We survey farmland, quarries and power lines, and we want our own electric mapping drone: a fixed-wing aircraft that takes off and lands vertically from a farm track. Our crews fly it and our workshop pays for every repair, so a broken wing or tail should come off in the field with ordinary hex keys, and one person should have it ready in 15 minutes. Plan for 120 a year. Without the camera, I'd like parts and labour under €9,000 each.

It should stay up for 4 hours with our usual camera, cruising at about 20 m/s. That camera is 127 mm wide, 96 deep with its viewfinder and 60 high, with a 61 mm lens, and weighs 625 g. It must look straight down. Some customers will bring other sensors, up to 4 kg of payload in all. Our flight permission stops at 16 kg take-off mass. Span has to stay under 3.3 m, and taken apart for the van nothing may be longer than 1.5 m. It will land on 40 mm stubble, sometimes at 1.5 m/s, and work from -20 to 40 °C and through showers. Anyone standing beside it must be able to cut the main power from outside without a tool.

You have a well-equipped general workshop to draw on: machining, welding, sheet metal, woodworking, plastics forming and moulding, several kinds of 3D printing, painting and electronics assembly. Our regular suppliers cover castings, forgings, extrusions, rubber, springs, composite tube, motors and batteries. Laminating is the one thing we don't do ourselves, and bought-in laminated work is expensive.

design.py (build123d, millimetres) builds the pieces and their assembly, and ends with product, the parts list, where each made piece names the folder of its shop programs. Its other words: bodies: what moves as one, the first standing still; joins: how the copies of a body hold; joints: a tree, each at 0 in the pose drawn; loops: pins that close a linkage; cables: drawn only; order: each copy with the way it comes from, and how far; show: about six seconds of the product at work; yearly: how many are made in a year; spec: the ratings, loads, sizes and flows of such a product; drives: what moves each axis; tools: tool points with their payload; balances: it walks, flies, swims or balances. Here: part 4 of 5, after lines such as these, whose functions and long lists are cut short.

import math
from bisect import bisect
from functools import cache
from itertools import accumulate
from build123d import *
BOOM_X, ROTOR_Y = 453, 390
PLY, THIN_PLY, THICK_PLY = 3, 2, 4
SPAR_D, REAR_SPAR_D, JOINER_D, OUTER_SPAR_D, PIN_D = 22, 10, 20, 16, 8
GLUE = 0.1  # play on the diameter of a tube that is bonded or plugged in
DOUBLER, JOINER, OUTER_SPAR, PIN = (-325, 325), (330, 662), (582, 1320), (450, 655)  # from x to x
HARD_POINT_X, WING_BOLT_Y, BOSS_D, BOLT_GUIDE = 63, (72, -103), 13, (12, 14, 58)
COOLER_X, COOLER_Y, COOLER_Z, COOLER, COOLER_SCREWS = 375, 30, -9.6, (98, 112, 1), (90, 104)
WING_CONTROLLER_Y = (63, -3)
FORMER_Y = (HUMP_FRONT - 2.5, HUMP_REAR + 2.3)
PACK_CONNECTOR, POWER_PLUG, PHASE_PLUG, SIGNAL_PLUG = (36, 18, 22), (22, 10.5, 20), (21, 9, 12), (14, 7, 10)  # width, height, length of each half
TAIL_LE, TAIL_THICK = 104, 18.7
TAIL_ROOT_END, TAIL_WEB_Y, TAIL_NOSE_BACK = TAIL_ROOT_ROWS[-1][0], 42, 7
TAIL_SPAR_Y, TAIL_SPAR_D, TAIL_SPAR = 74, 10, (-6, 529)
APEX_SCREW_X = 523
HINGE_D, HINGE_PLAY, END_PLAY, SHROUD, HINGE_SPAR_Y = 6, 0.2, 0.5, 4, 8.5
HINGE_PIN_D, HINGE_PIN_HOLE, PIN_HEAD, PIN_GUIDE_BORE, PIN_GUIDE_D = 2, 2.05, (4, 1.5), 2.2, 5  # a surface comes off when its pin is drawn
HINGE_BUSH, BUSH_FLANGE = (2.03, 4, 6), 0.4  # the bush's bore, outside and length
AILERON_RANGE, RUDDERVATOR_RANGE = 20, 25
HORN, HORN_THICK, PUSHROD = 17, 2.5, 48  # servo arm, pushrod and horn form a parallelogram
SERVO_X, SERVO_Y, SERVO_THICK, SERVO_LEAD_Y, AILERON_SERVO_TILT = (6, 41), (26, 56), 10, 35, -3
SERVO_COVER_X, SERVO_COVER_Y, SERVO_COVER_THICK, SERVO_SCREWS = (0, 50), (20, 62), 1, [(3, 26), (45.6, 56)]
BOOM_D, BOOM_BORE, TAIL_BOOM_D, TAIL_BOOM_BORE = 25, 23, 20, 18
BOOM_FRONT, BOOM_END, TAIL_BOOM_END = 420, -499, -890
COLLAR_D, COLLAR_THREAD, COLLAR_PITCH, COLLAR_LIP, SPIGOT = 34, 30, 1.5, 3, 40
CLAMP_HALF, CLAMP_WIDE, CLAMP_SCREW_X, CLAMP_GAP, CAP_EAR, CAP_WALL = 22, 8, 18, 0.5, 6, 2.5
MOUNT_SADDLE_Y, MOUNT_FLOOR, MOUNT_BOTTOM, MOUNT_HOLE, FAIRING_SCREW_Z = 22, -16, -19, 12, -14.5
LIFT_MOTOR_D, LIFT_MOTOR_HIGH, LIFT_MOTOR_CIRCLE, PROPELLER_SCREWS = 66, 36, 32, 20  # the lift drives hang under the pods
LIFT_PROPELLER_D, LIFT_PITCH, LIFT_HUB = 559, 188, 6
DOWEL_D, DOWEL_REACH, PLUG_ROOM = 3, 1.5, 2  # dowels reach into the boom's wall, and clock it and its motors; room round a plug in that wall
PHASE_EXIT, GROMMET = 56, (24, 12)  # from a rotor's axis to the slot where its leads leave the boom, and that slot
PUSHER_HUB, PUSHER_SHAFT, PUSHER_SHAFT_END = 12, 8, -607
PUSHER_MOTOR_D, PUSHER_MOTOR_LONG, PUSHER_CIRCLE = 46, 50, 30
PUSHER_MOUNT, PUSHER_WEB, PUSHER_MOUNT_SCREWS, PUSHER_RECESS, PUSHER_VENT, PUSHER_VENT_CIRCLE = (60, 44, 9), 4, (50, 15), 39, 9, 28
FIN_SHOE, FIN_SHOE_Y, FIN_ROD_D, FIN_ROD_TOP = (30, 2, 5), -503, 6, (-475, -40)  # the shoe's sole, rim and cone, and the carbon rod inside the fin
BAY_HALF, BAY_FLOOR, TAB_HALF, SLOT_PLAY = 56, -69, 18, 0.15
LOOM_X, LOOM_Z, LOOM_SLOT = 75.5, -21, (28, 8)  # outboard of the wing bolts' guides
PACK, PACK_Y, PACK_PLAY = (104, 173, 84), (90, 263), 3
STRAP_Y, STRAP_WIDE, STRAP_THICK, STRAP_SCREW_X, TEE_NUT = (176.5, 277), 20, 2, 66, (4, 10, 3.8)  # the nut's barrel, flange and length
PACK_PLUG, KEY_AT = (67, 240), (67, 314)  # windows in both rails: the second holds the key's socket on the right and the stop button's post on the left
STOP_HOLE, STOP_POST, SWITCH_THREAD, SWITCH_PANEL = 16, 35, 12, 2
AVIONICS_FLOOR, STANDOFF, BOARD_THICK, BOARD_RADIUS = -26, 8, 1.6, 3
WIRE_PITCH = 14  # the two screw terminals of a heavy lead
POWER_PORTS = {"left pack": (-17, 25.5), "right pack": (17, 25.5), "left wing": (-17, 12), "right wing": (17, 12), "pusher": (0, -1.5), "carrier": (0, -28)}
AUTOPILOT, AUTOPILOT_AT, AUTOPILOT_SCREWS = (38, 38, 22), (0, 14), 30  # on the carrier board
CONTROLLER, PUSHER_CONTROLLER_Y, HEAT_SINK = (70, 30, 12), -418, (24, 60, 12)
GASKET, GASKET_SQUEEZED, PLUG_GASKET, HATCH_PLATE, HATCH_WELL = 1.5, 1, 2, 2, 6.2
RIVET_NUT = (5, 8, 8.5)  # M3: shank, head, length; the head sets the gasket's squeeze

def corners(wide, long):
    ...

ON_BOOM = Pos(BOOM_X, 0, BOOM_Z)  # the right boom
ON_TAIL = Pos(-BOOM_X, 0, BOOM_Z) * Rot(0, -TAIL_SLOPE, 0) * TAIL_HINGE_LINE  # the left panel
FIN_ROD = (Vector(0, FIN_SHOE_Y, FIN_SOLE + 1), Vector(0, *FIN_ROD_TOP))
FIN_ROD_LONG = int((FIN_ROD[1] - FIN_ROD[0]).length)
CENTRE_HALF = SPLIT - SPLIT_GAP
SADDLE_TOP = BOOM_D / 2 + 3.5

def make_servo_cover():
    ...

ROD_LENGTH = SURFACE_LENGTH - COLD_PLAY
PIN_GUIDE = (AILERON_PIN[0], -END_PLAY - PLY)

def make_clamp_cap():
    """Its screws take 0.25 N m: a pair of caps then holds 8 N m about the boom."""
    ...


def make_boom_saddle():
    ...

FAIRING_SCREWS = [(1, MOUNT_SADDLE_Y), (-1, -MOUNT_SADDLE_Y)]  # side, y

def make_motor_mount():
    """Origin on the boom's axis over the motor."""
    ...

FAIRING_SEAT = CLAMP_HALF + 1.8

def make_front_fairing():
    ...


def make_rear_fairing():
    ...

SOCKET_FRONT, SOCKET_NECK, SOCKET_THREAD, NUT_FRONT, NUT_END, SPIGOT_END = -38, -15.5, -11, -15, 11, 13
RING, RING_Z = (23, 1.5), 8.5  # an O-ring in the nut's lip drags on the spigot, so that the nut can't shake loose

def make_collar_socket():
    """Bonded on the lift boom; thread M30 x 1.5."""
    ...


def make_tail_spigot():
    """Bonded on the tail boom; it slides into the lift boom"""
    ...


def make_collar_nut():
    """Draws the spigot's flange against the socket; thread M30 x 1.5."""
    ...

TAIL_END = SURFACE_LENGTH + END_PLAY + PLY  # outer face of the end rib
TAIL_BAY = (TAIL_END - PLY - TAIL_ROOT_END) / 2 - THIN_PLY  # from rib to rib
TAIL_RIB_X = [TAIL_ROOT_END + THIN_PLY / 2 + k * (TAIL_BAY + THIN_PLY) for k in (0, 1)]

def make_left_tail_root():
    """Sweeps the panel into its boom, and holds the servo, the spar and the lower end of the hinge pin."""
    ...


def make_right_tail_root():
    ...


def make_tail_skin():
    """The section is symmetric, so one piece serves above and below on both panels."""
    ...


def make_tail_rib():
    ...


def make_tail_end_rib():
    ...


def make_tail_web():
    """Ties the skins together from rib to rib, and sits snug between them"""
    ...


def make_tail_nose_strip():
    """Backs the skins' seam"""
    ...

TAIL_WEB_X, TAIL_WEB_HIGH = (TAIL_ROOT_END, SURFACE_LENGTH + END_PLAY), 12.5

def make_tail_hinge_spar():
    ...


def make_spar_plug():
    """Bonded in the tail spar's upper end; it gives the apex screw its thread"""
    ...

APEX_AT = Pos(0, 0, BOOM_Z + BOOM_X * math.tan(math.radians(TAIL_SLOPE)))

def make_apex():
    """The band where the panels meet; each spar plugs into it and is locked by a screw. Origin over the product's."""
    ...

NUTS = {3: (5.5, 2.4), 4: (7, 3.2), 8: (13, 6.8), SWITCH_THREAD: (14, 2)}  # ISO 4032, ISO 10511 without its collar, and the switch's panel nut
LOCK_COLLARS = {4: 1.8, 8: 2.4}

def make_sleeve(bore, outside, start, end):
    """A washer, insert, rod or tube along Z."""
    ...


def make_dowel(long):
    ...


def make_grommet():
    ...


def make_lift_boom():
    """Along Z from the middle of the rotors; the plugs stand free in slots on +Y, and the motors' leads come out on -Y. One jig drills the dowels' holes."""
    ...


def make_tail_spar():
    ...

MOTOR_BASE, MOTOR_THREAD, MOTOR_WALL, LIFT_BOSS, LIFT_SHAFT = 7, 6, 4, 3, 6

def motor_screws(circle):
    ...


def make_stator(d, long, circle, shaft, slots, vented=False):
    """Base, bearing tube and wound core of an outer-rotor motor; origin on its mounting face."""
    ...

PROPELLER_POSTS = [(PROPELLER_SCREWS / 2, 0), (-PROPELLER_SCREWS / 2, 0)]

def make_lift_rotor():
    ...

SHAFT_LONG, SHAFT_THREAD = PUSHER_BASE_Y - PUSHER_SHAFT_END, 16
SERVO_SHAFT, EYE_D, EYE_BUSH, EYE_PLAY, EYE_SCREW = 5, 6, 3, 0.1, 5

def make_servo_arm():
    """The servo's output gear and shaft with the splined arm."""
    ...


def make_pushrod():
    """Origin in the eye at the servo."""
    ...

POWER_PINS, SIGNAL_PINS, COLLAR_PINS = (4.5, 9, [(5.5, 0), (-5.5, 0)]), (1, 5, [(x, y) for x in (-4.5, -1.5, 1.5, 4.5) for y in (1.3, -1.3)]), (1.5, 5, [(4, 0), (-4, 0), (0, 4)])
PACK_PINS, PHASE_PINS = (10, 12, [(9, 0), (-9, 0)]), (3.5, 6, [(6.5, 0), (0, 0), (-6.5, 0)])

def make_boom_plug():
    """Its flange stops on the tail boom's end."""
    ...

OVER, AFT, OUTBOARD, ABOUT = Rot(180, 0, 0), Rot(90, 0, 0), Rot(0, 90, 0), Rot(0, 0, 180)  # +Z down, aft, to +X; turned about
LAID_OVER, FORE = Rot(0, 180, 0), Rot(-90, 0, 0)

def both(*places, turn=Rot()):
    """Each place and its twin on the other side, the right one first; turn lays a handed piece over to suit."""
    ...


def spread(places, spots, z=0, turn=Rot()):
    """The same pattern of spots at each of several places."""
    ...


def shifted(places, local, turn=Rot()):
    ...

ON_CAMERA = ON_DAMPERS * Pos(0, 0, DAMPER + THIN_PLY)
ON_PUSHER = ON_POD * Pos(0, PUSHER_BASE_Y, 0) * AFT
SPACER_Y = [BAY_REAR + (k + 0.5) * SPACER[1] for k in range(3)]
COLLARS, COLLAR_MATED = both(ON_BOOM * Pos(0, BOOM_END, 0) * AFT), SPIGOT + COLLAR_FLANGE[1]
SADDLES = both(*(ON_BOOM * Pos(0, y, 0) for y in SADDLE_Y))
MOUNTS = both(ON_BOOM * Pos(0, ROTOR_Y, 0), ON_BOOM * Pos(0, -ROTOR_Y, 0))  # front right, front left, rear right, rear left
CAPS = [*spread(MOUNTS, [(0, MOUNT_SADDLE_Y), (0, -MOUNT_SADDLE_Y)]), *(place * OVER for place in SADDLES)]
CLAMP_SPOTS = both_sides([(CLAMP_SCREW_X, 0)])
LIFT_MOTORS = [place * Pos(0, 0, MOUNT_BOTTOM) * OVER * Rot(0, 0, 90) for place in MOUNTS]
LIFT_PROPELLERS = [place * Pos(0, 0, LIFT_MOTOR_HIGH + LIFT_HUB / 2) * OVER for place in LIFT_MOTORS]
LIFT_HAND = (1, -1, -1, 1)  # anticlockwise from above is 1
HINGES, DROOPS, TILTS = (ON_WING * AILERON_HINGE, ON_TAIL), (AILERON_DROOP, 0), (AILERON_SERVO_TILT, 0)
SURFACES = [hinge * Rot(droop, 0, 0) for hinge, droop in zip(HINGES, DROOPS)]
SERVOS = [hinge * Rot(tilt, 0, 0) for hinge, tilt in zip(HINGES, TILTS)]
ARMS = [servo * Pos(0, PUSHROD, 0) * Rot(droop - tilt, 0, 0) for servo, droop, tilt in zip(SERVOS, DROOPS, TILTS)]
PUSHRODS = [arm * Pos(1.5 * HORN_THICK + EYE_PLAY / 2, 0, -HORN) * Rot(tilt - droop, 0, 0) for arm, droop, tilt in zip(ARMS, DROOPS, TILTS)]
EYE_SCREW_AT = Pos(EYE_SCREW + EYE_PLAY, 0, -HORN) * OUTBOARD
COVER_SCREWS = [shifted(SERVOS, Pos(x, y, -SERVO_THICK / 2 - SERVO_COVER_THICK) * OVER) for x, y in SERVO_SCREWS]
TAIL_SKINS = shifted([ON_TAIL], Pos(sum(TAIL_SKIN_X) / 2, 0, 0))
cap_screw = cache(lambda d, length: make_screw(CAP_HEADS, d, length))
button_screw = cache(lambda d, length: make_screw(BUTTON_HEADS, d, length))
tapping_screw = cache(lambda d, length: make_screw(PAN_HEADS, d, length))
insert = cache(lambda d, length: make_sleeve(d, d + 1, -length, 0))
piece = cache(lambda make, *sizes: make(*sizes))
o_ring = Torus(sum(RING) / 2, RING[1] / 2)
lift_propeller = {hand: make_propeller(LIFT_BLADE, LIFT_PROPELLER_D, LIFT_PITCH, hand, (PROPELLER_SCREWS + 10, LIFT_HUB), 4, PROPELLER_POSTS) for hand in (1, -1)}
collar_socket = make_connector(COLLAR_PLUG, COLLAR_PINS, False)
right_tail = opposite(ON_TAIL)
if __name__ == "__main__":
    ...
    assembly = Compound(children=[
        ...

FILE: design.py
        *[place * piece(make_servo_arm) for place in both(*ARMS, turn=ABOUT)],  # Servo arm
        *[place * piece(make_pushrod) for place in both(*PUSHRODS)],  # Pushrod
        *[place * piece(make_sleeve, 2.05, EYE_BUSH, -HORN_THICK - EYE_PLAY, 0) for place in shifted([*ARMS, *SURFACES], EYE_SCREW_AT)],  # Eye bush
        *[place * cap_screw(2, EYE_SCREW) for place in shifted(ARMS, EYE_SCREW_AT)],  # Arm screw
        *[place * cap_screw(2, EYE_SCREW) for place in shifted(SURFACES, EYE_SCREW_AT)],  # Horn screw
        *[place * piece(make_servo_cover) for place in shifted(SERVOS, Pos(0, 0, -(SERVO_THICK + SERVO_COVER_THICK) / 2), LAID_OVER)],  # Servo cover
        *[place * tapping_screw(2.2, 6.5) for places in zip(*COVER_SCREWS) for place in places],  # Cover screw
        *[place * piece(make_lift_boom) for place in both(ON_BOOM * AFT)],  # Lift boom
        *[place * piece(make_grommet) for place in both(*(ON_BOOM * Pos(0, fore * (ROTOR_Y - PHASE_EXIT), 0) for fore in (1, -1)))],  # Grommet
        *[place * piece(make_boom_saddle) for place in SADDLES],  # Boom saddle
        *[place * Pos(0, 0, BOOM_D / 2 - DOWEL_REACH) * piece(make_dowel, 5) for place in SADDLES[:2]],  # Saddle dowel
        *[place * insert(3, 6) for place in spread(SADDLES, CLAMP_SPOTS, SADDLE_TOP, OVER)],  # Saddle insert
        *[place * piece(make_clamp_cap) for place in CAPS],  # Clamp cap
        *[place * cap_screw(3, 12) for place in spread(CAPS[:8], CLAMP_SPOTS, CAP_EAR)],  # Clamp screw
        *[place * cap_screw(3, 30) for place in spread(CAPS[8:], CLAMP_SPOTS, CAP_EAR)],  # Saddle screw
        *[place * piece(make_motor_mount) for place in MOUNTS],  # Motor mount
        *[place * Pos(0, MOUNT_SADDLE_Y, DOWEL_REACH - BOOM_D / 2) * OVER * piece(make_dowel, 8) for place in MOUNTS],  # Mount dowel
        *[place * piece(make_front_fairing) for place in MOUNTS[:2]],  # Front fairing
        *[place * piece(make_rear_fairing) for place in MOUNTS[2:]],  # Rear fairing
        *[place * Pos(side * FAIRING_SEAT, y, FAIRING_SCREW_Z) * Rot(0, side * 90, 0) * button_screw(3, 6) for place in MOUNTS for side, y in FAIRING_SCREWS],  # Fairing screw
        *[place * piece(make_stator, LIFT_MOTOR_D, LIFT_MOTOR_HIGH - LIFT_BOSS, LIFT_MOTOR_CIRCLE, LIFT_SHAFT, 24) for place in LIFT_MOTORS],  # Lift stator
        *[place * piece(make_lift_rotor) for place in LIFT_MOTORS],  # Lift rotor
        *[place * button_screw(4, 8) for place in [*spread(MOUNTS, motor_screws(LIFT_MOTOR_CIRCLE), MOUNT_FLOOR), *spread([ON_PUSHER], motor_screws(PUSHER_CIRCLE), -PUSHER_WEB, OVER)]],  # Motor screw
        *[place * lift_propeller[1] for place, hand in zip(LIFT_PROPELLERS, LIFT_HAND) if hand > 0],  # Anticlockwise propeller
        *[place * lift_propeller[-1] for place, hand in zip(LIFT_PROPELLERS, LIFT_HAND) if hand < 0],  # Clockwise propeller
        *[place * cap_screw(3, 12) for place in spread(LIFT_MOTORS, PROPELLER_POSTS, LIFT_MOTOR_HIGH + LIFT_HUB)],  # Propeller screw
        *[place * piece(make_collar_socket) for place in COLLARS],  # Collar socket
        *[place * piece(make_tail_spigot) for place in COLLARS],  # Tail spigot
        *[place * piece(make_collar_nut) for place in COLLARS],  # Collar nut
        *[place * Pos(0, 0, RING_Z) * o_ring for place in COLLARS],  # Collar ring
        *[place * Pos(0, 0, -COLLAR_MATED) * collar_socket for place in COLLARS],  # Boom socket
        *[place * Pos(0, 0, -COLLAR_MATED) * piece(make_boom_plug) for place in COLLARS],  # Boom plug
        *[place * piece(make_sleeve, TAIL_BOOM_BORE, TAIL_BOOM_D, -SPIGOT, BOOM_END - TAIL_BOOM_END) for place in COLLARS],  # Tail boom
        right_tail * make_right_tail_root(),  # Right tail root-1
        ON_TAIL * make_left_tail_root(),  # Left tail root-1
        *[place * piece(make_tail_spar) for place in both(ON_TAIL * Pos(0, TAIL_SPAR_Y, 0), turn=ABOUT)],  # Tail spar
        *[place * piece(make_spar_plug) for place in both(ON_TAIL * Pos(APEX_SCREW_X, TAIL_SPAR_Y, 0) * OUTBOARD * Rot(0, 0, 90))],  # Spar plug
        *[place * piece(make_tail_rib) for place in both(*(ON_TAIL * Pos(x, 0, 0) for x in TAIL_RIB_X))],  # Tail rib
        *[place * piece(make_tail_web) for place in both(*(ON_TAIL * Pos(x + (THIN_PLY + TAIL_BAY) / 2, TAIL_WEB_Y, 0) for x in TAIL_RIB_X))],  # Tail web
        *[place * piece(make_tail_nose_strip) for place in both(ON_TAIL * Pos((TAIL_ROOT_END + TAIL_END) / 2, TAIL_LE - TAIL_NOSE_BACK, 0))],  # Tail nose strip
        *[place * piece(make_tail_end_rib) for place in both(ON_TAIL * Pos(TAIL_END - PLY / 2, 0, 0))],  # Tail end rib
        *[place * piece(make_tail_hinge_spar) for place in both(ON_TAIL * Pos(sum(TAIL_WEB_X) / 2, HINGE_SPAR_Y, 0), turn=ABOUT)],  # Tail hinge spar
        *[place * turn * piece(make_tail_skin) for turn in (Rot(), LAID_OVER) for place in TAIL_SKINS],  # Tail skin
        APEX_AT * make_apex(),  # Apex-1
        *[place * button_screw(3, 10) for place in both(ON_TAIL * Pos(APEX_SCREW_X, TAIL_SPAR_Y, -7) * OVER)],  # Apex screw
    ])


# ======================================================================== The product


def numbered(name, *numbers):
    return [f"{name}-{n}" for n in numbers]


def share(name, k, each):
    """The copies of a small piece that belong to the k-th of several like units."""
    return numbered(name, *range((k - 1) * each + 1, k * each + 1))


def xyz(vector):
    return [round(v, 4) for v in vector]


def spot(place, *local):
    return xyz((place * Pos(*local)).position)


def way(place, *local):
    return xyz((place * Pos(*local)).position - place.position)


# ---- Pieces
GREY, DARK = "#70747b", "#3c3f44"
ANODISED = f"{DARK} anodised aluminium"


def made(material, finish, *names, **more):
    return {name: {"folder": name.lower().replace(" ", "_"), "material": material, "finish": finish, **more} for name in names}


def bought(name, finish, material, grams, threads=()):
    return {"bought": name, "finish": finish, "material": material, "grams": grams, **({"threads": list(threads)} if threads else {})}


def thread(male, d, start, end, pitch=None):
    return {"male": male, "d": d, "pitch": pitch or {2: 0.4, 3: 0.5, 4: 0.7, 8: 1.25}[d], "from": xyz(start), "to": xyz(end)}


def carbon(outside, bore, length, finish="black plastic", limits=""):
    return bought(f"wrapped carbon tube {outside:g} x {bore:g}, {length:.0f} long{limits}", finish, "carbon fibre laminate", round(math.pi / 4 * (outside**2 - bore**2) * length * 0.00155))


def base_threads(circle):
    return [thread(False, 4, at, at + Vector(0, 0, MOTOR_THREAD)) for at in motor_screws(circle)]


PACK_GRAMS, CAMERA_GRAMS = 3280, 625
GROUND, SIZED = ", outside ground +0/-0.05", ", bore +0.05/-0"  # telescoping tubes: 0.1 to 0.2 of play
WEB_NAMES = {wing: [f"{wing} web {letter}" for letter in "ABCDEFG"] for wing in ("Centre", "Outer")}
LIFT_MOTOR = "brushless outer-rotor motor 66 x 36, 180 rpm/V, 44.4 V, 900 W, 1800 W peak, two ball bearings"
PUSHER_MOTOR = "brushless outer-rotor motor 46 x 50, 230 rpm/V, 44.4 V, 800 W, 1800 W peak, vented, two ball bearings, left-hand shaft threads"
SERVO = "digital wing servo 35 x 30 x 10, 7.4 V, 1 N m, steel gears, ball bearing, position sensor, plug-in lead"
STANDARD_PARTS = {
    "ISO4762 M2x5": ["Arm screw", "Horn screw"], "ISO4762 M2x6": ["Autopilot screw"], "ISO4762 M3x12": ["Firewall screw", "Clamp screw", "Propeller screw"],
    "ISO4762 M3x30": ["Saddle screw"], "ISO4762 M4x20": ["Gear screw"], "ISO4762 M4x16": ["Latch screw"], "ISO4762 M5x12": ["Wing bolt"],
    "ISO7380 M3x6": ["Board screw", "Fairing screw"], "ISO7380 M3x8": ["Fin screw", "Strap screw"], "ISO7380 M3x10": ["Hatch screw", "Apex screw"], "ISO7380 M4x8": ["Motor screw"],
    "TAPPING 2.2x6.5": ["Cover screw"], "TAPPING 2.9x9.5": ["Cooling plate screw"],
    "ISO4032 M3": ["Standoff nut"], "ISO10511 M4": ["Gear nut"], "ISO7089 M3": ["Firewall washer", "Strap washer"], "ISO7089 M5": ["Wing washer"], "ISO7089 M8": ["Propeller washer"],
    "INSERT M3x6": ["Fin insert", "Saddle insert"], "INSERT M5x8": ["Wing insert"], "ISO2338 3x5": ["Saddle dowel"], "ISO2338 3x8": ["Mount dowel"],
    "ORING 23x1.5": ["Collar ring"], "FOOT 22x3": ["Front foot"], "FOOT 30x3": ["Rear foot"],
}
PIECES = {
    **made(
        "ASA", f"{GREY} plastic", "Pod lower shell", "Pod upper shell", "Nose cover", "Battery hatch", "Avionics hatch", "Centre upper skin", "Centre lower skin",
        "Right upper skin", "Right lower skin", "Left upper skin", "Left lower skin", "Tail skin", "Servo cover",
    ),
    **made(
        "plywood", "plywood", "Nose bulkhead", "Wing bulkhead", "Battery bulkhead", "Rear bulkhead", "Firewall", "Battery tray", "Side plate", "Pack roof", "Seam rail", "Avionics tray",
        "Antenna plate", "Camera shelf", "Camera plate", "Centre rib", "Front former", "Rear former", "Root rib", "Joiner rib", "Middle rib", "Tip rib", "Inner hinge rib",
        "Outer hinge rib", "Aileron spar", "Tail rib", "Tail end rib", "Tail hinge spar", "Centre nose strip", "Outer nose strip", "Tail nose strip",
    ),
    **made(
        "PA12", "grey plastic", "Nose cover frame", "Battery hatch frame", "Avionics hatch frame", "Gear block", "Hard point", "Right boom frame", "Left boom frame",
        "Right servo bay", "Left servo bay", "Fin socket", "Pitot block", "Stop post", "Hinge fork", "Camera wedge",
    ),
    **made("PA12", f"{GREY} paint", "Ventral fin", "Spinner", "Front fairing", "Rear fairing", "Right tail root", "Left tail root", "Apex", "Motor scoop", "Controller scoop", "Key cap"),
    **made("foam", "black foam", "Nose gasket", "Battery gasket", "Avionics gasket", "Plug gasket", "Stop gasket", "Pack spacer", "Roof pad"),
    **made("foam", "white foam", *WEB_NAMES["Centre"], *WEB_NAMES["Outer"], "Tail web"),
    **made("rubber", "black rubber", "Gear pad"),
    **made("stainless steel 304", "stainless steel", "Aileron pin", "Ruddervator pin"),
    **made("foam", f"{GREY} plastic", "Control surface"),
    **made("aluminium 6061-T6", ANODISED, "Pusher mount", "Backplate", "Wing latch", "Clamp cap", "Boom saddle", "Motor mount", "Tail spigot", "Horn", "Spar plug"),
    **made("aluminium 7075-T6", ANODISED, "Landing bow"),
    **made("aluminium 6061-T6", ANODISED, "Collar socket", threads=[thread(True, COLLAR_THREAD, (0, 0, SOCKET_THREAD), (0, 0, COLLAR_LIP - 1.2), COLLAR_PITCH)]),
    **made("aluminium 6061-T6", ANODISED, "Collar nut", threads=[thread(False, COLLAR_THREAD, (0, 0, NUT_FRONT), (0, 0, 2), COLLAR_PITCH)]),
    **made("aluminium 5052-H32", "aluminium", "Cooling plate"),
    **made("FR4", "green", "Distribution board", "Carrier board"),
    **{name: {"bought": size} for size, names in STANDARD_PARTS.items() for name in names},
    "Main spar": carbon(SPAR_D, JOINER_D + GLUE, 2 * CENTRE_HALF, limits=SIZED),
    "Spar doubler": carbon(JOINER_D, JOINER_D - 2, DOUBLER[1] - DOUBLER[0], limits=GROUND),
    "Rear spar": carbon(REAR_SPAR_D, PIN_D + GLUE, 2 * CENTRE_HALF, limits=SIZED),
    "Wing joiner": carbon(JOINER_D, OUTER_SPAR_D + GLUE, JOINER[1] - JOINER[0], limits=GROUND + SIZED),
    "Outer spar": carbon(OUTER_SPAR_D, OUTER_SPAR_D - 2, OUTER_SPAR[1] - OUTER_SPAR[0], limits=GROUND),
    "Locating pin": carbon(PIN_D, PIN_D - 2, PIN[1] - PIN[0], limits=GROUND),
    "Tail spar": carbon(TAIL_SPAR_D, TAIL_SPAR_D - 2, TAIL_SPAR[1] - TAIL_SPAR[0]),
    "Hinge rod": carbon(HINGE_D, HINGE_BUSH[1] + GLUE, ROD_LENGTH, limits=GROUND + SIZED),
    "Pin guide": carbon(PIN_GUIDE_D, PIN_GUIDE_BORE, PIN_GUIDE[1] - PIN_GUIDE[0]),
    "Fin rod": bought(f"carbon rod {FIN_ROD_D}, {FIN_ROD_LONG} long", "black plastic", "carbon fibre laminate", 9),
    "Bolt guide": bought("polycarbonate tube {1} x {0}, {2} long".format(*BOLT_GUIDE), "clear", "PC", 2.8),
    "Hinge bush": bought("flanged polyamide plain bush 2 x 4 x 6, chamfered bore", "grey plastic", "PA6", 0.1),
    "Lift boom": carbon(BOOM_D, BOOM_BORE, BOOM_FRONT - BOOM_END, f"{GREY} paint"),
    "Tail boom": carbon(TAIL_BOOM_D, TAIL_BOOM_BORE, BOOM_END + SPIGOT - TAIL_BOOM_END, f"{GREY} paint"),
    "Lift stator": bought(LIFT_MOTOR, "black paint", "aluminium", 185, base_threads(LIFT_MOTOR_CIRCLE)),
    "Lift rotor": bought(LIFT_MOTOR, "black paint", "aluminium", 115, [thread(False, 3, (*at, LIFT_MOTOR_HIGH), (*at, LIFT_MOTOR_HIGH - LIFT_BOSS - MOTOR_WALL)) for at in PROPELLER_POSTS]),
    "Pusher stator": bought(PUSHER_MOTOR, "black paint", "aluminium", 180, base_threads(PUSHER_CIRCLE)),
    "Pusher rotor": bought(
        PUSHER_MOTOR, "black paint", "steel", 120,
        [thread(True, PUSHER_SHAFT, (0, 0, SHAFT_LONG - SHAFT_THREAD), (0, 0, SHAFT_LONG)), thread(False, 3, (0, 0, SHAFT_LONG), (0, 0, SHAFT_LONG - 8))],
    ),
    "Anticlockwise propeller": bought("carbon propeller 22 x 7.4 inch, anticlockwise", f"{DARK} plastic", "carbon fibre laminate", 46),
    "Clockwise propeller": bought("carbon propeller 22 x 7.4 inch, clockwise", f"{DARK} plastic", "carbon fibre laminate", 46),
    "Pusher propeller": bought("carbon pusher propeller 16 x 12 inch", f"{DARK} plastic", "carbon fibre laminate", 35),
    "Propeller nut": bought("nylon-insert nut M8, left-hand thread", "zinc steel", "steel", 5, [thread(False, PUSHER_SHAFT, (0, 0, 0), (0, 0, NUTS[8][1] + LOCK_COLLARS[8]))]),
    "Spinner screw": bought("socket cap screw M3 x 12, left-hand thread", "blackened steel", "steel", 1, [thread(True, 3, (0, 0, 0), (0, 0, -12))]),
    "Deck nut": bought("blind rivet nut M3, flat head", "aluminium", "aluminium", 0.4, [thread(False, 3, (0, 0, GASKET_SQUEEZED), (0, 0, -RIVET_NUT[2]))]),
    "Grommet": bought("oval grommet 24 x 12", "black rubber", "rubber", 0.3),
    "Speed controller": bought("brushless speed controller 44.4 V, 60 A, with active braking and its current limit set to 40 A", "black paint", "aluminium", 55),
    "Heat sink": bought("finned heat sink 60 x 24 x 12 with thermal tape", ANODISED, "aluminium", 19),
    "Servo case": bought(SERVO, "black paint", "aluminium", 25),
    "Servo arm": bought(SERVO, "aluminium", "aluminium", 4, [thread(False, 2, (HORN_THICK, 0, -HORN), (0, 0, -HORN))]),
    "Pushrod": bought("pushrod 2 x 48 with two eyes", "black plastic", "steel", 2),
    "Eye bush": bought("brass bush 2 x 3 x 2.6", "brass", "brass", 0.1),
    "Battery pack": bought("lithium-ion battery pack 6S, 22.2 V 38 Ah, 228 A peak, with 225 A fuse, protection board, thermistor and pull tab", "#27364f plastic", "lithium cells", PACK_GRAMS),
    "Battery strap": {**bought("two-part hook-and-loop strap 20 x 2 with eyelets", "black fabric", "fabric", 5), "flexible": True},
    "Strap nut": bought("tee nut M3", "zinc steel", "steel", 0.8, [thread(False, 3, (0, 0, 1), (0, 0, -TEE_NUT[2]))]),
    "Camera strap": {**bought("hook-and-loop strap 14 x 1.5, 320 long", "black fabric", "fabric", 3), "flexible": True},
    "Pack socket": bought("keyed connector with two 10 mm poles, socket, 150 A, 250 A peak", "black plastic", "PA6", 24),
    "Pack plug": bought("keyed connector with two 10 mm poles, shrouded plug, 150 A, 250 A peak", "black plastic", "PA6", 22),
    "Key socket": bought("anti-spark connector with two 10 mm poles, socket, 150 A, 250 A peak", "black plastic", "PA6", 25),
    "Key plug": bought("loop key with two bridged 10 mm poles, shrouded plug, 150 A, 250 A peak", "red plastic", "PA6", 25),
    "Phase socket": bought("MR60 3-pole connector, socket, 60 A", "yellow plastic", "PA6", 4),
    "Phase plug": bought("MR60 3-pole connector, plug, 60 A", "yellow plastic", "PA6", 3),
    "Power socket": bought("XT90 connector, socket, 90 A", "yellow plastic", "PA6", 8),
    "Power plug": bought("XT90 connector, plug, 90 A", "yellow plastic", "PA6", 7),
    "Signal socket": bought("8-pole connector, socket, 5 A", "green plastic", "PA6", 2),
    "Signal plug": bought("8-pole connector, plug, 5 A", "green plastic", "PA6", 2),
    "Boom socket": bought("round 3-pole connector, socket, 5 A", "black plastic", "PA6", 4),
    "Boom plug": bought("round 3-pole connector, flanged plug, 5 A", "black plastic", "PA6", 3),
    "Standoff": bought("hexagon standoff M3 x 8, male and female", "aluminium", "aluminium", 0.6, [thread(True, 3, (0, 0, 0), (0, 0, -6)), thread(False, 3, (0, 0, STANDOFF), (0, 0, STANDOFF - 6))]),
    "Autopilot": bought(
        "autopilot module 5 V 2.5 W, with fail-safe processor, three inertial units and two barometers", "orange paint", "aluminium", 35,
        [thread(False, 2, (*at, 0), (*at, 6)) for at in corners(AUTOPILOT_SCREWS, AUTOPILOT_SCREWS)],
    ),
    "Arming switch": bought("sealed latching push-button switch M12, 24 V 1 A", f"{DARK} plastic", "PA6", 6, [thread(True, SWITCH_THREAD, (0, 0, 0), (0, 0, -9), 0.75)]),
    "Switch nut": bought("panel nut M12 x 0.75", "zinc steel", "brass", 1, [thread(False, SWITCH_THREAD, (0, 0, 0), (0, 0, 2), 0.75)]),
    "Data radio": bought("data radio module 900 MHz, 3.3 V", "zinc steel", "FR4", 6),
    "Receiver": bought("control receiver module 2.4 GHz with chip antenna, 5 V", "black plastic", "FR4", 1),
    "Radio antenna": bought("strip antenna 900 MHz", "black plastic", "FR4", 2),
    "Satellite antenna": bought("RTK satellite receiver with antenna, 5 V", "white plastic", "ABS", 45),
    "Airspeed sensor": bought("differential pressure sensor module, 5 V", "black plastic", "ABS", 4),
    "Compass": bought("magnetometer module, 5 V", "black plastic", "ABS", 4),
    "Pitot tube": bought("pitot-static tube 6 mm, bent", "aluminium", "aluminium", 9),
    "Camera": bought("mapping camera 42 Mpx with 35 mm lens and its own cell", "black paint", "magnesium", CAMERA_GRAMS),
    "Damper": bought("solid rubber buffer 12 x 12, rated 25 N", "black rubber", "rubber", 1.3),
}

# ---- Bodies, joints and drives
SIDES = [(1, "Right", 1), (2, "Left", -1)]  # number of the copies, name, sign of x
ROTORS = ["front right rotor", "front left rotor", "rear right rotor", "rear left rotor"]
LIFT_PROPELLER_NAMES = ["Anticlockwise propeller-1", "Clockwise propeller-1", "Clockwise propeller-2", "Anticlockwise propeller-2"]
CONTROLS = [("right aileron", AILERON_RANGE), ("left aileron", AILERON_RANGE), ("right ruddervator", RUDDERVATOR_RANGE), ("left ruddervator", RUDDERVATOR_RANGE)]
BODIES = {"airframe": ["Pod lower shell-1"], "pusher": ["Pusher rotor-1", "Backplate-1", "Pusher propeller-1", "Propeller washer-1", "Propeller nut-1", "Spinner-1", "Spinner screw-1"]}
JOINTS, LOOPS, DRIVES = [], [], []


def hinge(name, on, at, axis, **more):
    return {"name": name, "type": "hinge", "on": on, "moves": name, "at": at, "axis": axis, **more}


for k, (name, motor, hand) in enumerate(zip(ROTORS, LIFT_MOTORS, LIFT_HAND), 1):
    BODIES[name] = [f"Lift rotor-{k}", LIFT_PROPELLER_NAMES[k - 1], *share("Propeller screw", k, 2)]
    JOINTS.append(hinge(name, "airframe", spot(motor, 0, 0, LIFT_MOTOR_HIGH / 2), [0, 0, hand]))
    DRIVES.append({"joint": name, "by": [f"Lift stator-{k}", f"Lift rotor-{k}"], "rated": 1.4, "peak": 2.1, "speed": 6500 * 6})  # 1.05 N m at 4650 rpm in hover; 2.05 N m at 6500 rpm lifts 81 N
JOINTS.append(hinge("pusher", "airframe", spot(ON_PUSHER, 0, 0, PUSHER_MOTOR_LONG / 2), [0, 1, 0]))
DRIVES.append({"joint": "pusher", "by": ["Pusher stator-1", "Pusher rotor-1"], "rated": 0.9, "peak": 1.6, "speed": 9000 * 6})  # the 40 A limit holds it to 7600 rpm at rest; 1.5 N m at 9000 rpm and 40 m/s
for k, ((name, swing), surface, arm, pushrod) in enumerate(zip(CONTROLS, both(*SURFACES), both(*ARMS), both(*PUSHRODS)), 1):
    axis = way(surface, 1, 0, 0)
    BODIES[name] = [f"Control surface-{k}", f"Horn-{k}", f"Hinge rod-{k}", *numbered("Hinge bush", k, k + 4), f"Horn screw-{k}", f"Eye bush-{k + 4}"]
    BODIES[f"{name} servo"] = [f"Servo arm-{k}", f"Arm screw-{k}", f"Eye bush-{k}"]
    BODIES[f"{name} pushrod"] = [f"Pushrod-{k}"]
    JOINTS.append(hinge(f"{name} servo", "airframe", spot(arm, 0, 0, 0), axis, range=[-swing, swing]))
    JOINTS.append(hinge(f"{name} pushrod", f"{name} servo", spot(pushrod, 0, 0, 0), axis, range=[-swing, swing]))
    JOINTS.append(hinge(name, "airframe", spot(surface, 0, 0, 0), axis, range=[-swing, swing]))
    LOOPS.append({"between": [f"{name} pushrod", name], "at": spot(pushrod, 0, -PUSHROD, 0), "axis": axis})
    DRIVES.append({"joint": f"{name} servo", "by": [f"Servo case-{k}", f"Servo arm-{k}"], "rated": 0.6, "peak": 1, "speed": 400})


# ---- Joins
# Screws that go into metal are set with thread locker, and those that are undone in the field have a nylon patch; neither is listed
def joined(how, one, *others):
    return [[one, other, how] for other in others]


BULKHEADS = ["Nose bulkhead-1", "Wing bulkhead-1", "Battery bulkhead-1", "Rear bulkhead-1", "Firewall-1"]
HATCH_NAMES = [("Nose cover", "Nose gasket-1"), ("Battery hatch", "Battery gasket-1"), ("Avionics hatch", "Avionics gasket-1")]
JOINS = [
    *joined("glue", "Battery tray-1", *BULKHEADS[:3], "Side plate-1", "Side plate-2", "Gear block-1"),
    *joined("glue", "Avionics tray-1", *BULKHEADS[2:], "Speed controller-5"),
    *joined("glue", "Pod lower shell-1", *BULKHEADS, "Seam rail-1", "Seam rail-2", "Camera shelf-1", "Motor scoop-1", "Controller scoop-1"),
    *joined("glue", "Speed controller-5", "Heat sink-1"),
    *joined("glue", "Pod upper shell-1", "Seam rail-1", "Seam rail-2", *BULKHEADS[3:], *(gasket for _, gasket in HATCH_NAMES)),
    *joined("crimp", "Pod upper shell-1", *share("Deck nut", 1, 12)),
    *joined("glue", "Pack roof-1", *share("Side plate", 1, 2), *share("Roof pad", 1, 2)),
    *([copy, "Battery tray-1", "rests"] for copy in ("Battery pack-1", *share("Pack spacer", 1, 3))),  # shut in between side plates, roof, bulkhead and front pack
    *(join for strap in share("Battery strap", 1, 2) for join in joined("tie", strap, "Battery pack-2")),
    *joined("tie", "Battery strap-1", "Battery pack-1"),
    *joined("glue", "Seam rail-1", "Key socket-1"),
    *joined("glue", "Key plug-1", "Key cap-1"),
    *joined("press", "Key plug-1", "Key socket-1"),
    *joined("glue", "Fin socket-1", "Avionics tray-1", "Firewall-1", "Pod lower shell-1"),
    *joined("glue", "Pitot block-1", "Camera shelf-1", "Pitot tube-1"),
    *joined("glue", "Main spar-1", "Spar doubler-1"),
    *joined("glue", "Camera shelf-1", "Nose bulkhead-1", "Pitot tube-1", "Airspeed sensor-1", "Compass-1", *share("Camera wedge", 1, 2)),
    *joined("glue", "Camera plate-1", *share("Damper", 1, 4)),
    *joined("glue", "Antenna plate-1", "Satellite antenna-1"),
    *joined("glue", "Seam rail-2", "Radio antenna-1", "Stop post-1"),
    *joined("glue", "Stop post-1", "Stop gasket-1"),
    *joined("solder", "Carrier board-1", "Data radio-1", "Receiver-1"),
    *joined("glue", "Landing bow-1", "Front foot-1", "Front foot-2"),
    *joined("glue", "Ventral fin-1", "Fin rod-1", "Rear foot-1"),
    *joined("glue", "Pod lower shell-1", "Pod upper shell-1"),
    *joined("press", "Ventral fin-1", *share("Fin insert", 1, 2)),
    *joined("glue", "Gear block-1", *share("Gear nut", 1, 4), *share("Gear pad", 1, 2)),
    *joined("glue", "Centre upper skin-1", "Centre lower skin-1", "Front former-1", "Rear former-1"),
    *joined("glue", "Rear former-1", *share("Power plug", 1, 2), *share("Signal plug", 1, 2), "Plug gasket-1"),
]
for name, _ in HATCH_NAMES:
    JOINS += joined("glue", f"{name} frame-1", f"{name}-1")
for k, side, _ in SIDES:
    frame, root = f"{side} boom frame-1", f"{side} tail root-1"
    outer_ribs = [f"{name}-{k}" for name in ("Root rib", "Joiner rib", "Inner hinge rib", "Middle rib", "Outer hinge rib", "Tip rib", "Aileron spar")]
    tail_ribs = [*numbered("Tail rib", k, k + 2), f"Tail end rib-{k}"]
    JOINS += joined("glue", f"Seam rail-{k}", *BULKHEADS[:4], f"Side plate-{k}", "Antenna plate-1", f"Pack plug-{k}", *share("Bolt guide", k, 2))
    JOINS += joined("press", f"Seam rail-{k}", *share("Strap nut", k, 2))
    JOINS += joined("tie", f"Camera strap-{k}", "Camera-1", "Camera plate-1") + joined("glue", f"Camera wedge-{k}", *share("Damper", k, 2))
    JOINS += [[f"{kind} plug-{k}", f"{kind} socket-{k}", "press"] for kind in ("Pack", "Power", "Signal", "Phase", "Boom")]
    JOINS += [[f"Phase plug-{k + 2}", f"Phase socket-{k + 2}", "press"], [f"Signal plug-{k + 4}", f"Signal socket-{k + 4}", "press"]]
    for wing, skins in (("Centre", "Centre"), ("Outer", side)):
        for name in (*WEB_NAMES[wing], f"{wing} nose strip"):
            JOINS += joined("glue", f"{name}-{k}", f"{skins} upper skin-1", f"{skins} lower skin-1")
    JOINS += joined("glue", f"Centre nose strip-{k}", f"Centre rib-{k}") + joined("glue", f"Outer nose strip-{k}", *outer_ribs[:5])
    JOINS += joined("glue", f"Centre rib-{k}", *(f"{name}-{k}" for name in WEB_NAMES["Centre"])) + joined("glue", f"Joiner rib-{k}", *(f"{name}-{k}" for name in WEB_NAMES["Outer"]))
    for rib in (f"Hard point-{k}", f"Centre rib-{k}", frame):
        JOINS += joined("glue", rib, "Main spar-1", "Rear spar-1", "Centre upper skin-1", "Centre lower skin-1")
    JOINS += joined("press", f"Hard point-{k}", *share("Wing insert", k, 2))
    JOINS += joined("press", frame, *share("Saddle insert", k, 2), *share("Saddle insert", k + 2, 2))
    JOINS += joined("glue", frame, *numbered("Signal socket", k + 2, k + 4), *numbered("Phase socket", k, k + 2))
    JOINS += joined("glue", f"Cooling plate-{k}", *numbered("Speed controller", k, k + 2))
    JOINS += joined("glue", f"Wing joiner-{k}", f"Outer spar-{k}", *outer_ribs[:2])
    JOINS += joined("glue", f"Locating pin-{k}", *outer_ribs[:2])
    JOINS += joined("glue", f"Outer spar-{k}", *outer_ribs[2:5])
    JOINS += joined("glue", f"Root rib-{k}", f"Wing latch-{k}", f"Signal plug-{k + 2}")
    JOINS += joined("glue", f"Inner hinge rib-{k}", f"{side} servo bay-1", f"Aileron spar-{k}", f"Pin guide-{k}") + joined("glue", f"Joiner rib-{k}", f"Pin guide-{k}")
    JOINS += joined("glue", f"Aileron spar-{k}", f"Hinge fork-{k}") + joined("glue", f"Tail hinge spar-{k}", f"Hinge fork-{k + 2}")
    JOINS += joined("glue", f"{side} servo bay-1", f"Servo case-{k}") + joined("glue", root, f"Servo case-{k + 2}")
    JOINS += joined("glue", f"{side} upper skin-1", f"{side} lower skin-1", *outer_ribs) + joined("glue", f"{side} lower skin-1", *outer_ribs)
    JOINS += joined("glue", f"Lift boom-{k}", f"Collar socket-{k}", *numbered("Grommet", k, k + 2)) + joined("press", f"Boom saddle-{k}", f"Saddle dowel-{k}")
    JOINS += joined("glue", f"Tail boom-{k}", f"Tail spigot-{k}", f"Boom plug-{k}", root)
    JOINS += joined("glue", f"Tail spar-{k}", f"Spar plug-{k}", root, *tail_ribs)
    JOINS += joined("glue", f"Tail hinge spar-{k}", *tail_ribs) + joined("glue", root, tail_ribs[0]) + joined("glue", *numbered("Tail skin", k, k + 2))
    JOINS += [join for skin in numbered("Tail skin", k, k + 2) for join in joined("glue", skin, *tail_ribs, f"Tail hinge spar-{k}", f"Tail nose strip-{k}", *numbered("Tail web", k, k + 2))]
    JOINS += joined("glue", f"Tail nose strip-{k}", *tail_ribs) + [[f"Tail web-{n}", f"Tail rib-{n}", "glue"] for n in (k, k + 2)]
for k in (1, 2, 3, 4):
    boom = f"Lift boom-{2 - k % 2}"
    JOINS += joined("clamp", boom, *share("Clamp cap", k, 2), f"Clamp cap-{k + 8}") + joined("press", f"Motor mount-{k}", f"Mount dowel-{k}")
    JOINS += joined("glue", f"Hinge rod-{k}", f"Control surface-{k}", f"Horn-{k}", *numbered("Hinge bush", k, k + 4)) + joined("glue", f"Horn-{k}", f"Control surface-{k}")

# ---- Order of assembly
UP, DOWN, AHEAD, BEHIND = [0, 0, 1], [0, 0, -1], [0, 1, 0], [0, -1, 0]


def put(copies, comes_from=None, travel=30):
    step = {"put": [copies] if isinstance(copies, str) else copies}
    return step | {"from": comes_from, "travel": travel} if comes_from else step


def group(name, steps, comes_from, travel):
    return [{"group": name, "steps": steps}, put(f"@{name}", comes_from, travel)]


def control_steps(k, outward):
    """A control surface is bonded on the bench, and goes in dry from behind; outward runs along the hinge away from the horn."""
    inward = [-v for v in outward]
    bench = [put(f"Hinge rod-{k}"), put(f"Control surface-{k}", outward, 520), put(f"Horn-{k}", inward, 10), put(f"Hinge bush-{k}", inward, 10), put(f"Hinge bush-{k + 4}", outward, 10)]
    return group(f"surface {k}", bench, way(both(*HINGES)[k - 1], 0, -1, 0), 70)


def servo_steps(k, outward):
    below = way(both(*SERVOS)[k - 1], 0, 0, -1)
    return [
        put([f"Servo case-{k}", f"Servo arm-{k}"], below), put(f"Servo cover-{k}", below), put(share("Cover screw", k, 2), below, 12),
        put(f"Pushrod-{k}", below, 15), put(numbered("Eye bush", k, k + 4), outward, 5), put([f"Arm screw-{k}", f"Horn screw-{k}"], outward, 10),
    ]

def centre_wing_steps():
    steps = [put("Main spar-1"), put("Spar doubler-1", [1, 0, 0], 830)]
    for k, side, sign in SIDES:
        out = [sign, 0, 0]
        steps += group(f"hard point {k}", [put(f"Hard point-{k}"), put(share("Wing insert", k, 2), DOWN, 12)], out, 450) + [put(f"Centre rib-{k}", out, 270)]
        fittings = [put(share("Saddle insert", k, 2) + share("Saddle insert", k + 2, 2), DOWN, 10), put(f"Signal socket-{k + 2}", out, 15)]
        fittings += [put([f"Signal socket-{k + 4}", *numbered("Phase socket", k, k + 2)], DOWN, 15)]
        steps += group(f"boom frame {k}", [put(f"{side} boom frame-1"), *fittings], out, 180)
        steps += [put([f"{name}-{k}" for name in WEB_NAMES["Centre"]], UP, 40), put(f"Centre nose strip-{k}", AHEAD, 10)]
    plugs = [put("Rear former-1"), put(share("Power plug", 1, 2) + share("Signal plug", 1, 2), BEHIND)]
    top = [put("Centre upper skin-1"), put("Front former-1", DOWN, 40), *group("rear former", plugs, DOWN, 40), put("Plug gasket-1", BEHIND, 10)]
    steps += [put("Rear spar-1", [1, 0, 0], 1000), put("Centre lower skin-1", DOWN, 40), *group("centre top", top, UP, 40)]
    for k, _, _ in SIDES:
        steps += group(f"controllers {k}", [put(f"Cooling plate-{k}"), put(numbered("Speed controller", k, k + 2), UP, 10)], DOWN, 25) + [put(share("Cooling plate screw", k, 4), DOWN, 15)]
    return steps


def boom_steps(k):
    steps = [put(f"Lift boom-{k}"), put(f"Collar socket-{k}", BEHIND, 45), put(numbered("Grommet", k, k + 2), DOWN, 10)]
    for n, fairing_name in ((k, "Front fairing"), (k + 2, "Rear fairing")):
        drive = [put(f"Motor mount-{n}"), put(f"Mount dowel-{n}", DOWN, 10), put([f"Lift stator-{n}", f"Lift rotor-{n}"], DOWN, 10), put(share("Motor screw", n, 4), UP)]
        steps += group(f"lift drive {n}", drive, DOWN, 30) + [put(share("Clamp cap", n, 2), UP, 20), put(share("Clamp screw", n, 4), UP, 15), put(f"{fairing_name}-{k}", UP, 45)]
        steps += [put(screw, [side, 0, 0], 15) for screw, (side, _) in zip(share("Fairing screw", n, 2), FAIRING_SCREWS)]
    return steps


def outer_wing_steps(k, side, sign):
    out, line = [sign, 0, 0], both(HINGES[0])[k - 1]
    along, back, behind = way(line, sign, 0, 0), way(line, -sign, 0, 0), way(line, 0, -1, 0)
    root = [put(f"Root rib-{k}"), put(f"Wing latch-{k}", out), put(f"Signal plug-{k + 2}", out, 20)]
    return [
        put(f"Wing joiner-{k}"), *group(f"root rib {k}", root, out, 200), put(f"Joiner rib-{k}", out), put(f"Locating pin-{k}", out, 220), put(f"Outer spar-{k}", out, 90),
        put(f"Inner hinge rib-{k}", out, 550), put(f"{side} servo bay-1", along, 10), put(f"Middle rib-{k}", out, 290), put(f"Outer hinge rib-{k}", out, 40),
        put(f"Aileron spar-{k}", UP), put(f"Hinge fork-{k}", behind, 10), put(f"Pin guide-{k}", back, 310), put([f"{name}-{k}" for name in WEB_NAMES["Outer"]], UP, 40), put(f"Outer nose strip-{k}", AHEAD, 10),
        put(f"{side} lower skin-1", DOWN, 40), put(f"Tip rib-{k}", UP), put(f"{side} upper skin-1", UP, 40), *control_steps(k, along), put(f"Aileron pin-{k}", back, 830), *servo_steps(k, along),
    ]


def tail_panel_steps(k, side, sign):
    panel = both(ON_TAIL)[k - 1]
    upward = way(panel, -sign, 0, 0)
    return [
        put(f"{side} tail root-1"), put(f"Tail spar-{k}", upward, 110), put(f"Spar plug-{k}", upward, 20), put(f"Tail rib-{k}", upward, 460), put(f"Tail rib-{k + 2}", upward, 250),
        put(f"Tail hinge spar-{k}", way(panel, 0, 0, 1)), put(f"Tail end rib-{k}", upward), put(f"Hinge fork-{k + 2}", way(panel, 0, -1, 0), 10),
        put(numbered("Tail web", k, k + 2), way(panel, 0, 0, 1)), put(f"Tail nose strip-{k}", way(panel, 0, 1, 0), 10), put(f"Tail skin-{k}", way(panel, 0, 0, 1)), put(f"Tail skin-{k + 2}", way(panel, 0, 0, -1)),
        *control_steps(k + 2, upward), put(f"Ruddervator pin-{k}", upward, 530), *servo_steps(k + 2, upward),
        put(f"Tail boom-{k}", AHEAD, 110), *group(f"collar nut {k}", [put(f"Collar nut-{k}"), put(f"Collar ring-{k}", BEHIND, 10)], AHEAD, 70),
        put(f"Tail spigot-{k}", AHEAD, 70), put(f"Boom plug-{k}", AHEAD, 20), put(f"Boom socket-{k}", AHEAD, 10),
    ]


def tail_steps():
    steps = [put("Apex-1")]
    for k, side, sign in SIDES:
        panel = both(ON_TAIL)[k - 1]
        steps += group(f"tail panel {k}", tail_panel_steps(k, side, sign), way(panel, sign, 0, 0), 30) + [put(f"Apex screw-{k}", way(panel, 0, 0, -1), 12)]
    return steps


REAR_FRAME = [
    put("Avionics tray-1"), put(share("Standoff", 1, 8), UP, 10), put(share("Standoff nut", 1, 8), DOWN, 10), put("Rear bulkhead-1", BEHIND, 140), put("Firewall-1", BEHIND, 10), put("Fin socket-1", DOWN, 20),
    *group("pusher drive", [put("Pusher mount-1"), put(["Pusher stator-1", "Pusher rotor-1"], BEHIND, 10), put(share("Motor screw", 5, 4), AHEAD, 15)], BEHIND, 10),
    put(share("Firewall washer", 1, 4), AHEAD, 10), put(share("Firewall screw", 1, 4), AHEAD, 15),
]
POD_FRAME = [
    put("Battery tray-1"), put("Wing bulkhead-1", DOWN, 100), put("Battery bulkhead-1", BEHIND, 10), put("Nose bulkhead-1", AHEAD, 10), put(share("Side plate", 1, 2), UP, 100),
    *group("roof", [put("Pack roof-1"), put(share("Roof pad", 1, 2), DOWN, 10)], UP, 10),
    *group("rear frame", REAR_FRAME, BEHIND, 10), put("Seam rail-1", [1, 0, 0], 50), put("Seam rail-2", [-1, 0, 0], 50), put("Camera shelf-1", AHEAD, 10),
    put(share("Bolt guide", 1, 4), DOWN, 10), put(share("Strap nut", 1, 4), DOWN, 10), put([*share("Pack plug", 1, 2), "Key socket-1"], UP), put("Pitot block-1", UP),
    *group("gear block", [put("Gear block-1"), put(share("Gear nut", 1, 4), UP, 20)], DOWN, 10),
    *group("stop", [put("Stop post-1"), put("Switch nut-1", [1, 0, 0], 20), put("Arming switch-1", UP), put("Stop gasket-1", UP, 15)], UP, 10),
]
ORDER = [
    put("Pod lower shell-1"), *group("pod frame", POD_FRAME, UP, 110),
    *group("fin", [put("Ventral fin-1"), put(share("Fin insert", 1, 2), UP, 10), put("Fin rod-1", xyz((FIN_ROD[0] - FIN_ROD[1]).normalized()), 220), put("Rear foot-1", DOWN, 5)], DOWN, 40), put(share("Fin screw", 1, 2), UP, 15),
    put(["Motor scoop-1", "Controller scoop-1", *share("Gear pad", 1, 2)], DOWN, 20),
    *group("landing gear", [put("Landing bow-1"), put(share("Front foot", 1, 2), DOWN, 5)], DOWN, 10), put(share("Gear screw", 1, 4), DOWN, 25),
    put("Pitot tube-1", DOWN, 40), put(share("Camera wedge", 1, 2), UP, 80), put(["Airspeed sensor-1", "Compass-1", "Radio antenna-1", *share("Damper", 1, 4)], UP, 80), put("Camera plate-1", UP, 70),
    *group("pusher controller", [put("Speed controller-5"), put("Heat sink-1", DOWN, 10)], UP, 70), put("Antenna plate-1", UP, 50), put("Satellite antenna-1", UP, 50),
    put("Pod upper shell-1", UP, 60), put(share("Deck nut", 1, 12), UP, 12), put([gasket for _, gasket in HATCH_NAMES], UP, 20),
    put("Distribution board-1", UP, 70),
    *group("avionics", [put("Carrier board-1"), put(["Data radio-1", "Receiver-1", "Autopilot-1"], UP, 10), put(share("Autopilot screw", 1, 4), DOWN, 10)], UP, 70),
    put(share("Board screw", 1, 8), UP, 15),
    put("Backplate-1", BEHIND, 60), put("Pusher propeller-1", BEHIND, 40), put("Propeller washer-1", BEHIND), put("Propeller nut-1", BEHIND),
    put("Spinner-1", BEHIND, 60), put("Spinner screw-1", BEHIND, 40),
    *group("centre wing", centre_wing_steps(), UP, 60), put(share("Wing washer", 1, 4), DOWN, 100), put(share("Wing bolt", 1, 4), DOWN, 100),
    put(share("Power socket", 1, 2) + share("Signal socket", 1, 2), BEHIND, 15),
]
for k, side, sign in SIDES:
    ORDER += [*group(f"front saddle {k}", [put(f"Boom saddle-{k}"), put(f"Saddle dowel-{k}", UP, 10)], DOWN, 10), put(f"Boom saddle-{k + 2}", DOWN, 10)]
    ORDER += [put([f"Signal plug-{k + 4}", *numbered("Phase plug", k, k + 2)], DOWN, 15), *group(f"boom {k}", boom_steps(k), DOWN, 40), put(numbered("Clamp cap", k + 8, k + 10), DOWN, 20)]
    ORDER += [put(share("Saddle screw", k, 2) + share("Saddle screw", k + 2, 2), DOWN, 35)]
    ORDER += [*group(f"outer wing {k}", outer_wing_steps(k, side, sign), [sign, 0, 0], 170), put(f"Latch screw-{k}", DOWN, 20)]
ORDER += [
    *group("tail", tail_steps(), BEHIND, 70), put("Camera-1", way(ON_CAMERA, 0, 0, 1), 110), {"put": share("Camera strap", 1, 2), "in_place": "threaded"},
    *({"put": [copy], "path": [[0, PACK_Y[1] - y, 0], [0, 0, 120]]} for copy, y in zip([*share("Pack spacer", 1, 3), "Battery pack-1"], [*SPACER_Y, PACK_Y[0]])),
    put("Battery pack-2", UP, 120), put(share("Battery strap", 1, 2), UP, 40), put(share("Strap washer", 1, 4), UP, 40), put(share("Strap screw", 1, 4), UP, 40), put(share("Pack socket", 1, 2), UP),
]
for k, (name, _) in enumerate(HATCH_NAMES, 1):
    ORDER += group(name.lower(), [put(f"{name} frame-1"), put(f"{name}-1", UP, 40)], UP, 40) + [put(share("Hatch screw", k, 4), UP, 35)]
ORDER += [put(LIFT_PROPELLER_NAMES, DOWN, 15), put(share("Propeller screw", 1, 8), DOWN, 15), *group("key", [put("Key plug-1"), put("Key cap-1", UP, 10)], UP, 60)]

# ---- Cables
# Main bus, 44.4 V: two 6-cell packs, each through its connector to the distribution board, which joins them in series; the plus lead passes the key.
#   8 A in cruise, 55 A in hover, 200 A for seconds with all five drives at their limit; the packs bear 228 A and their connectors 250 A.
#   The packs' protection boards cut off charging only, and the autopilot watches discharge, so that nothing trips in flight.
#   Thin-wall wire for 200 C: 10 mm2 from the packs, and 6 mm2 through one connector to each half of the wing, 80 A peak.
#   Lift motors, 40 A peak each: a 60 A controller on the cooling plate beside the boom, fed by 4 mm2; three phase leads of 2.5 mm2 pass a plug into the boom.
#   Pusher, 40 A peak: a 60 A controller on a heat sink in its own scoop's air, fed by 4 mm2 under the avionics tray; three phase leads.
#   Heavy leads end in ring lugs on the board's M5 terminals. The lugs, the bullet plugs at motors and controllers, and the looms' ties are left off
#   The controllers limit their current to 40 A, sense the back voltage and brake electrically: the motors have no encoder and no brake.
#   The distribution board's two converters each sit behind a fuse and a surge stopper, which holds the bus's braking spikes to 56 V.
# Servo rail, 7.4 V 5 A, from the distribution board through the carrier: four servos, 1 A peak each, on three-core leads through the
#   plugs in the rear former, the wing joints, the booms and the collars. Each has its position sensor inside.
#   On the carrier the supply's plug has eight poles and each wing's seven: the rail, its return, four signals and the controllers' signal ground.
# Avionics rail, 5 V 3 A, from the distribution board, backed up from the servo rail: autopilot, receiver, satellite receiver, compass and airspeed sensor;
#   the carrier makes 3.3 V for the radio. The camera has its own cell and a trigger lead.
# Stop: the latching button in the battery hatch shorts all five motor signals on the carrier, past the autopilot; a stop command over either radio blocks them too.
#   The key beside it breaks the main bus from outside, with no tool; it goes in last, after the hatches and the propellers.
PACK_WIRE, HEAVY, MEDIUM, PHASE, LOOM, LEAD, CORE = 5.8, 4.5, 3.6, 2.8, 3.5, 2.2, 1.2  # LOOM and LEAD are sheathed, with up to eight and four cores
PAIR, PHASES, SERVO_LEAD = ("red rubber", "black rubber"), ("black rubber",) * 3, ("orange rubber", "red rubber", "brown rubber")
BUS_LEAD = (*PAIR, "white rubber", "white rubber")
RIBBON = (0.85, 0.85, 0.85)  # the step between thin cores, which keeps them apart on runs along x, y and z


def cable(d, finish, points):
    """A cable along straight runs, with a bend of four diameters at each corner where the runs leave room for it."""
    runs = [b - a for a, b in zip(points, points[1:])]
    cuts = [0, *(4 * d * math.tan(math.radians(a.get_angle(b) / 2)) for a, b in zip(runs, runs[1:])), 0]
    fits = [min(1, run.length / (a + b)) if a + b else 1 for run, a, b in zip(runs, cuts, cuts[1:])]
    cuts = [cut * min(fits[max(k - 1, 0) : k + 1]) for k, cut in enumerate(cuts)]
    through = []
    for start, run, first, last in zip(points, runs, cuts, cuts[1:]):
        along = run.normalized()
        stops = [first, run.length - last] if run.length - last - first > 1 else [first if last else run.length]
        through += [["airframe", xyz(start + along * s), xyz(along)] for s in stops]
    return {"d": d, "finish": finish, "through": through}


def route(place, *bends):
    """Corners in the given place; a fourth entry is the step from one wire to the next, and holds until the next one is given."""
    out, step = [], Vector()
    for x, y, z, *more in bends:
        step = Vector(way(place, *more[0])) if more else step
        out.append(((place * Pos(x, y, z)).position, step))
    return out


def wires(d, finishes, path, sign=1):
    """Wires side by side along a route; sign -1 lays them on the other side of the aircraft."""
    finishes = [finishes] if isinstance(finishes, str) else finishes
    sided = lambda v: Vector(sign * v.X, v.Y, v.Z)
    return [cable(d, finish, [sided(at + step * ((len(finishes) - 1) / 2 - k)) for at, step in path]) for k, finish in enumerate(finishes)]


def rising(board, port, high, *step):
    """The start of a route that stands on a port of a board."""
    return route(board, (*port, 0, *step), (*port, high))


def coil(start, end, turns, radius, pitch):
    """Corners of leads that are coiled in a boom from y to y, pitch apart; they begin and end below its axis, and pull out to reach their plug."""
    fore, count = math.copysign(1, end - start), 6 * turns
    return [(fore * radius * math.sin(k * math.pi / 3), start + (end - start) * k / count, -radius * math.cos(k * math.pi / 3), (0, fore * pitch, 0)) for k in range(1, count)]


PIN_PITCH, PACK_PITCH, PHASE_PITCH, PLUG_LONG = 2 * POWER_PINS[2][0][0], 2 * PACK_PINS[2][0][0], PHASE_PINS[2][0][0], POWER_PLUG[2]
PLUG_TOP, SOCKET_BOTTOM, HUMP_Y = THICK_PLY / 2 + PACK_CONNECTOR[2], THICK_PLY / 2 - PACK_CONNECTOR[2], FORMER_Y[1] - PLY / 2
FEED_X, PHASE_X, FEED_Z = COOLER_X - CONTROLLER[0] / 2, COOLER_X + CONTROLLER[0] / 2, COOLER_Z + CONTROLLER[2] / 2
FRONT_Y, REAR_Y = WING_CONTROLLER_Y
ESC_FRONT, ESC_REAR, ESC_Z = PUSHER_CONTROLLER_Y + CONTROLLER[0] / 2, PUSHER_CONTROLLER_Y - CONTROLLER[0] / 2, AVIONICS_FLOOR + CONTROLLER[2] / 2

PACK_TOP, LOOM_HIGH = BAY_FLOOR + PACK[2], (-11, -17.5, -24.5, -31)  # from the top of the bulkheads' slots: a thin lead, the sensors' bus, and the two pack leads
REAR_POLE, FRONT_POLE, KEY_IN, KEY_OUT = (y + way * PACK_PITCH / 2 for y in (PACK_PLUG[1], KEY_AT[1]) for way in (-1, 1))
forward = lambda side, z: [(side * 63, -270, z), (side * LOOM_X, -150, z), (side * LOOM_X, 110, z), (side * 82, 170, z)]
terminal = lambda k: (POWER_PORTS["right pack"][0] + (k - 0.5) * WIRE_PITCH, POWER_PORTS["right pack"][1])
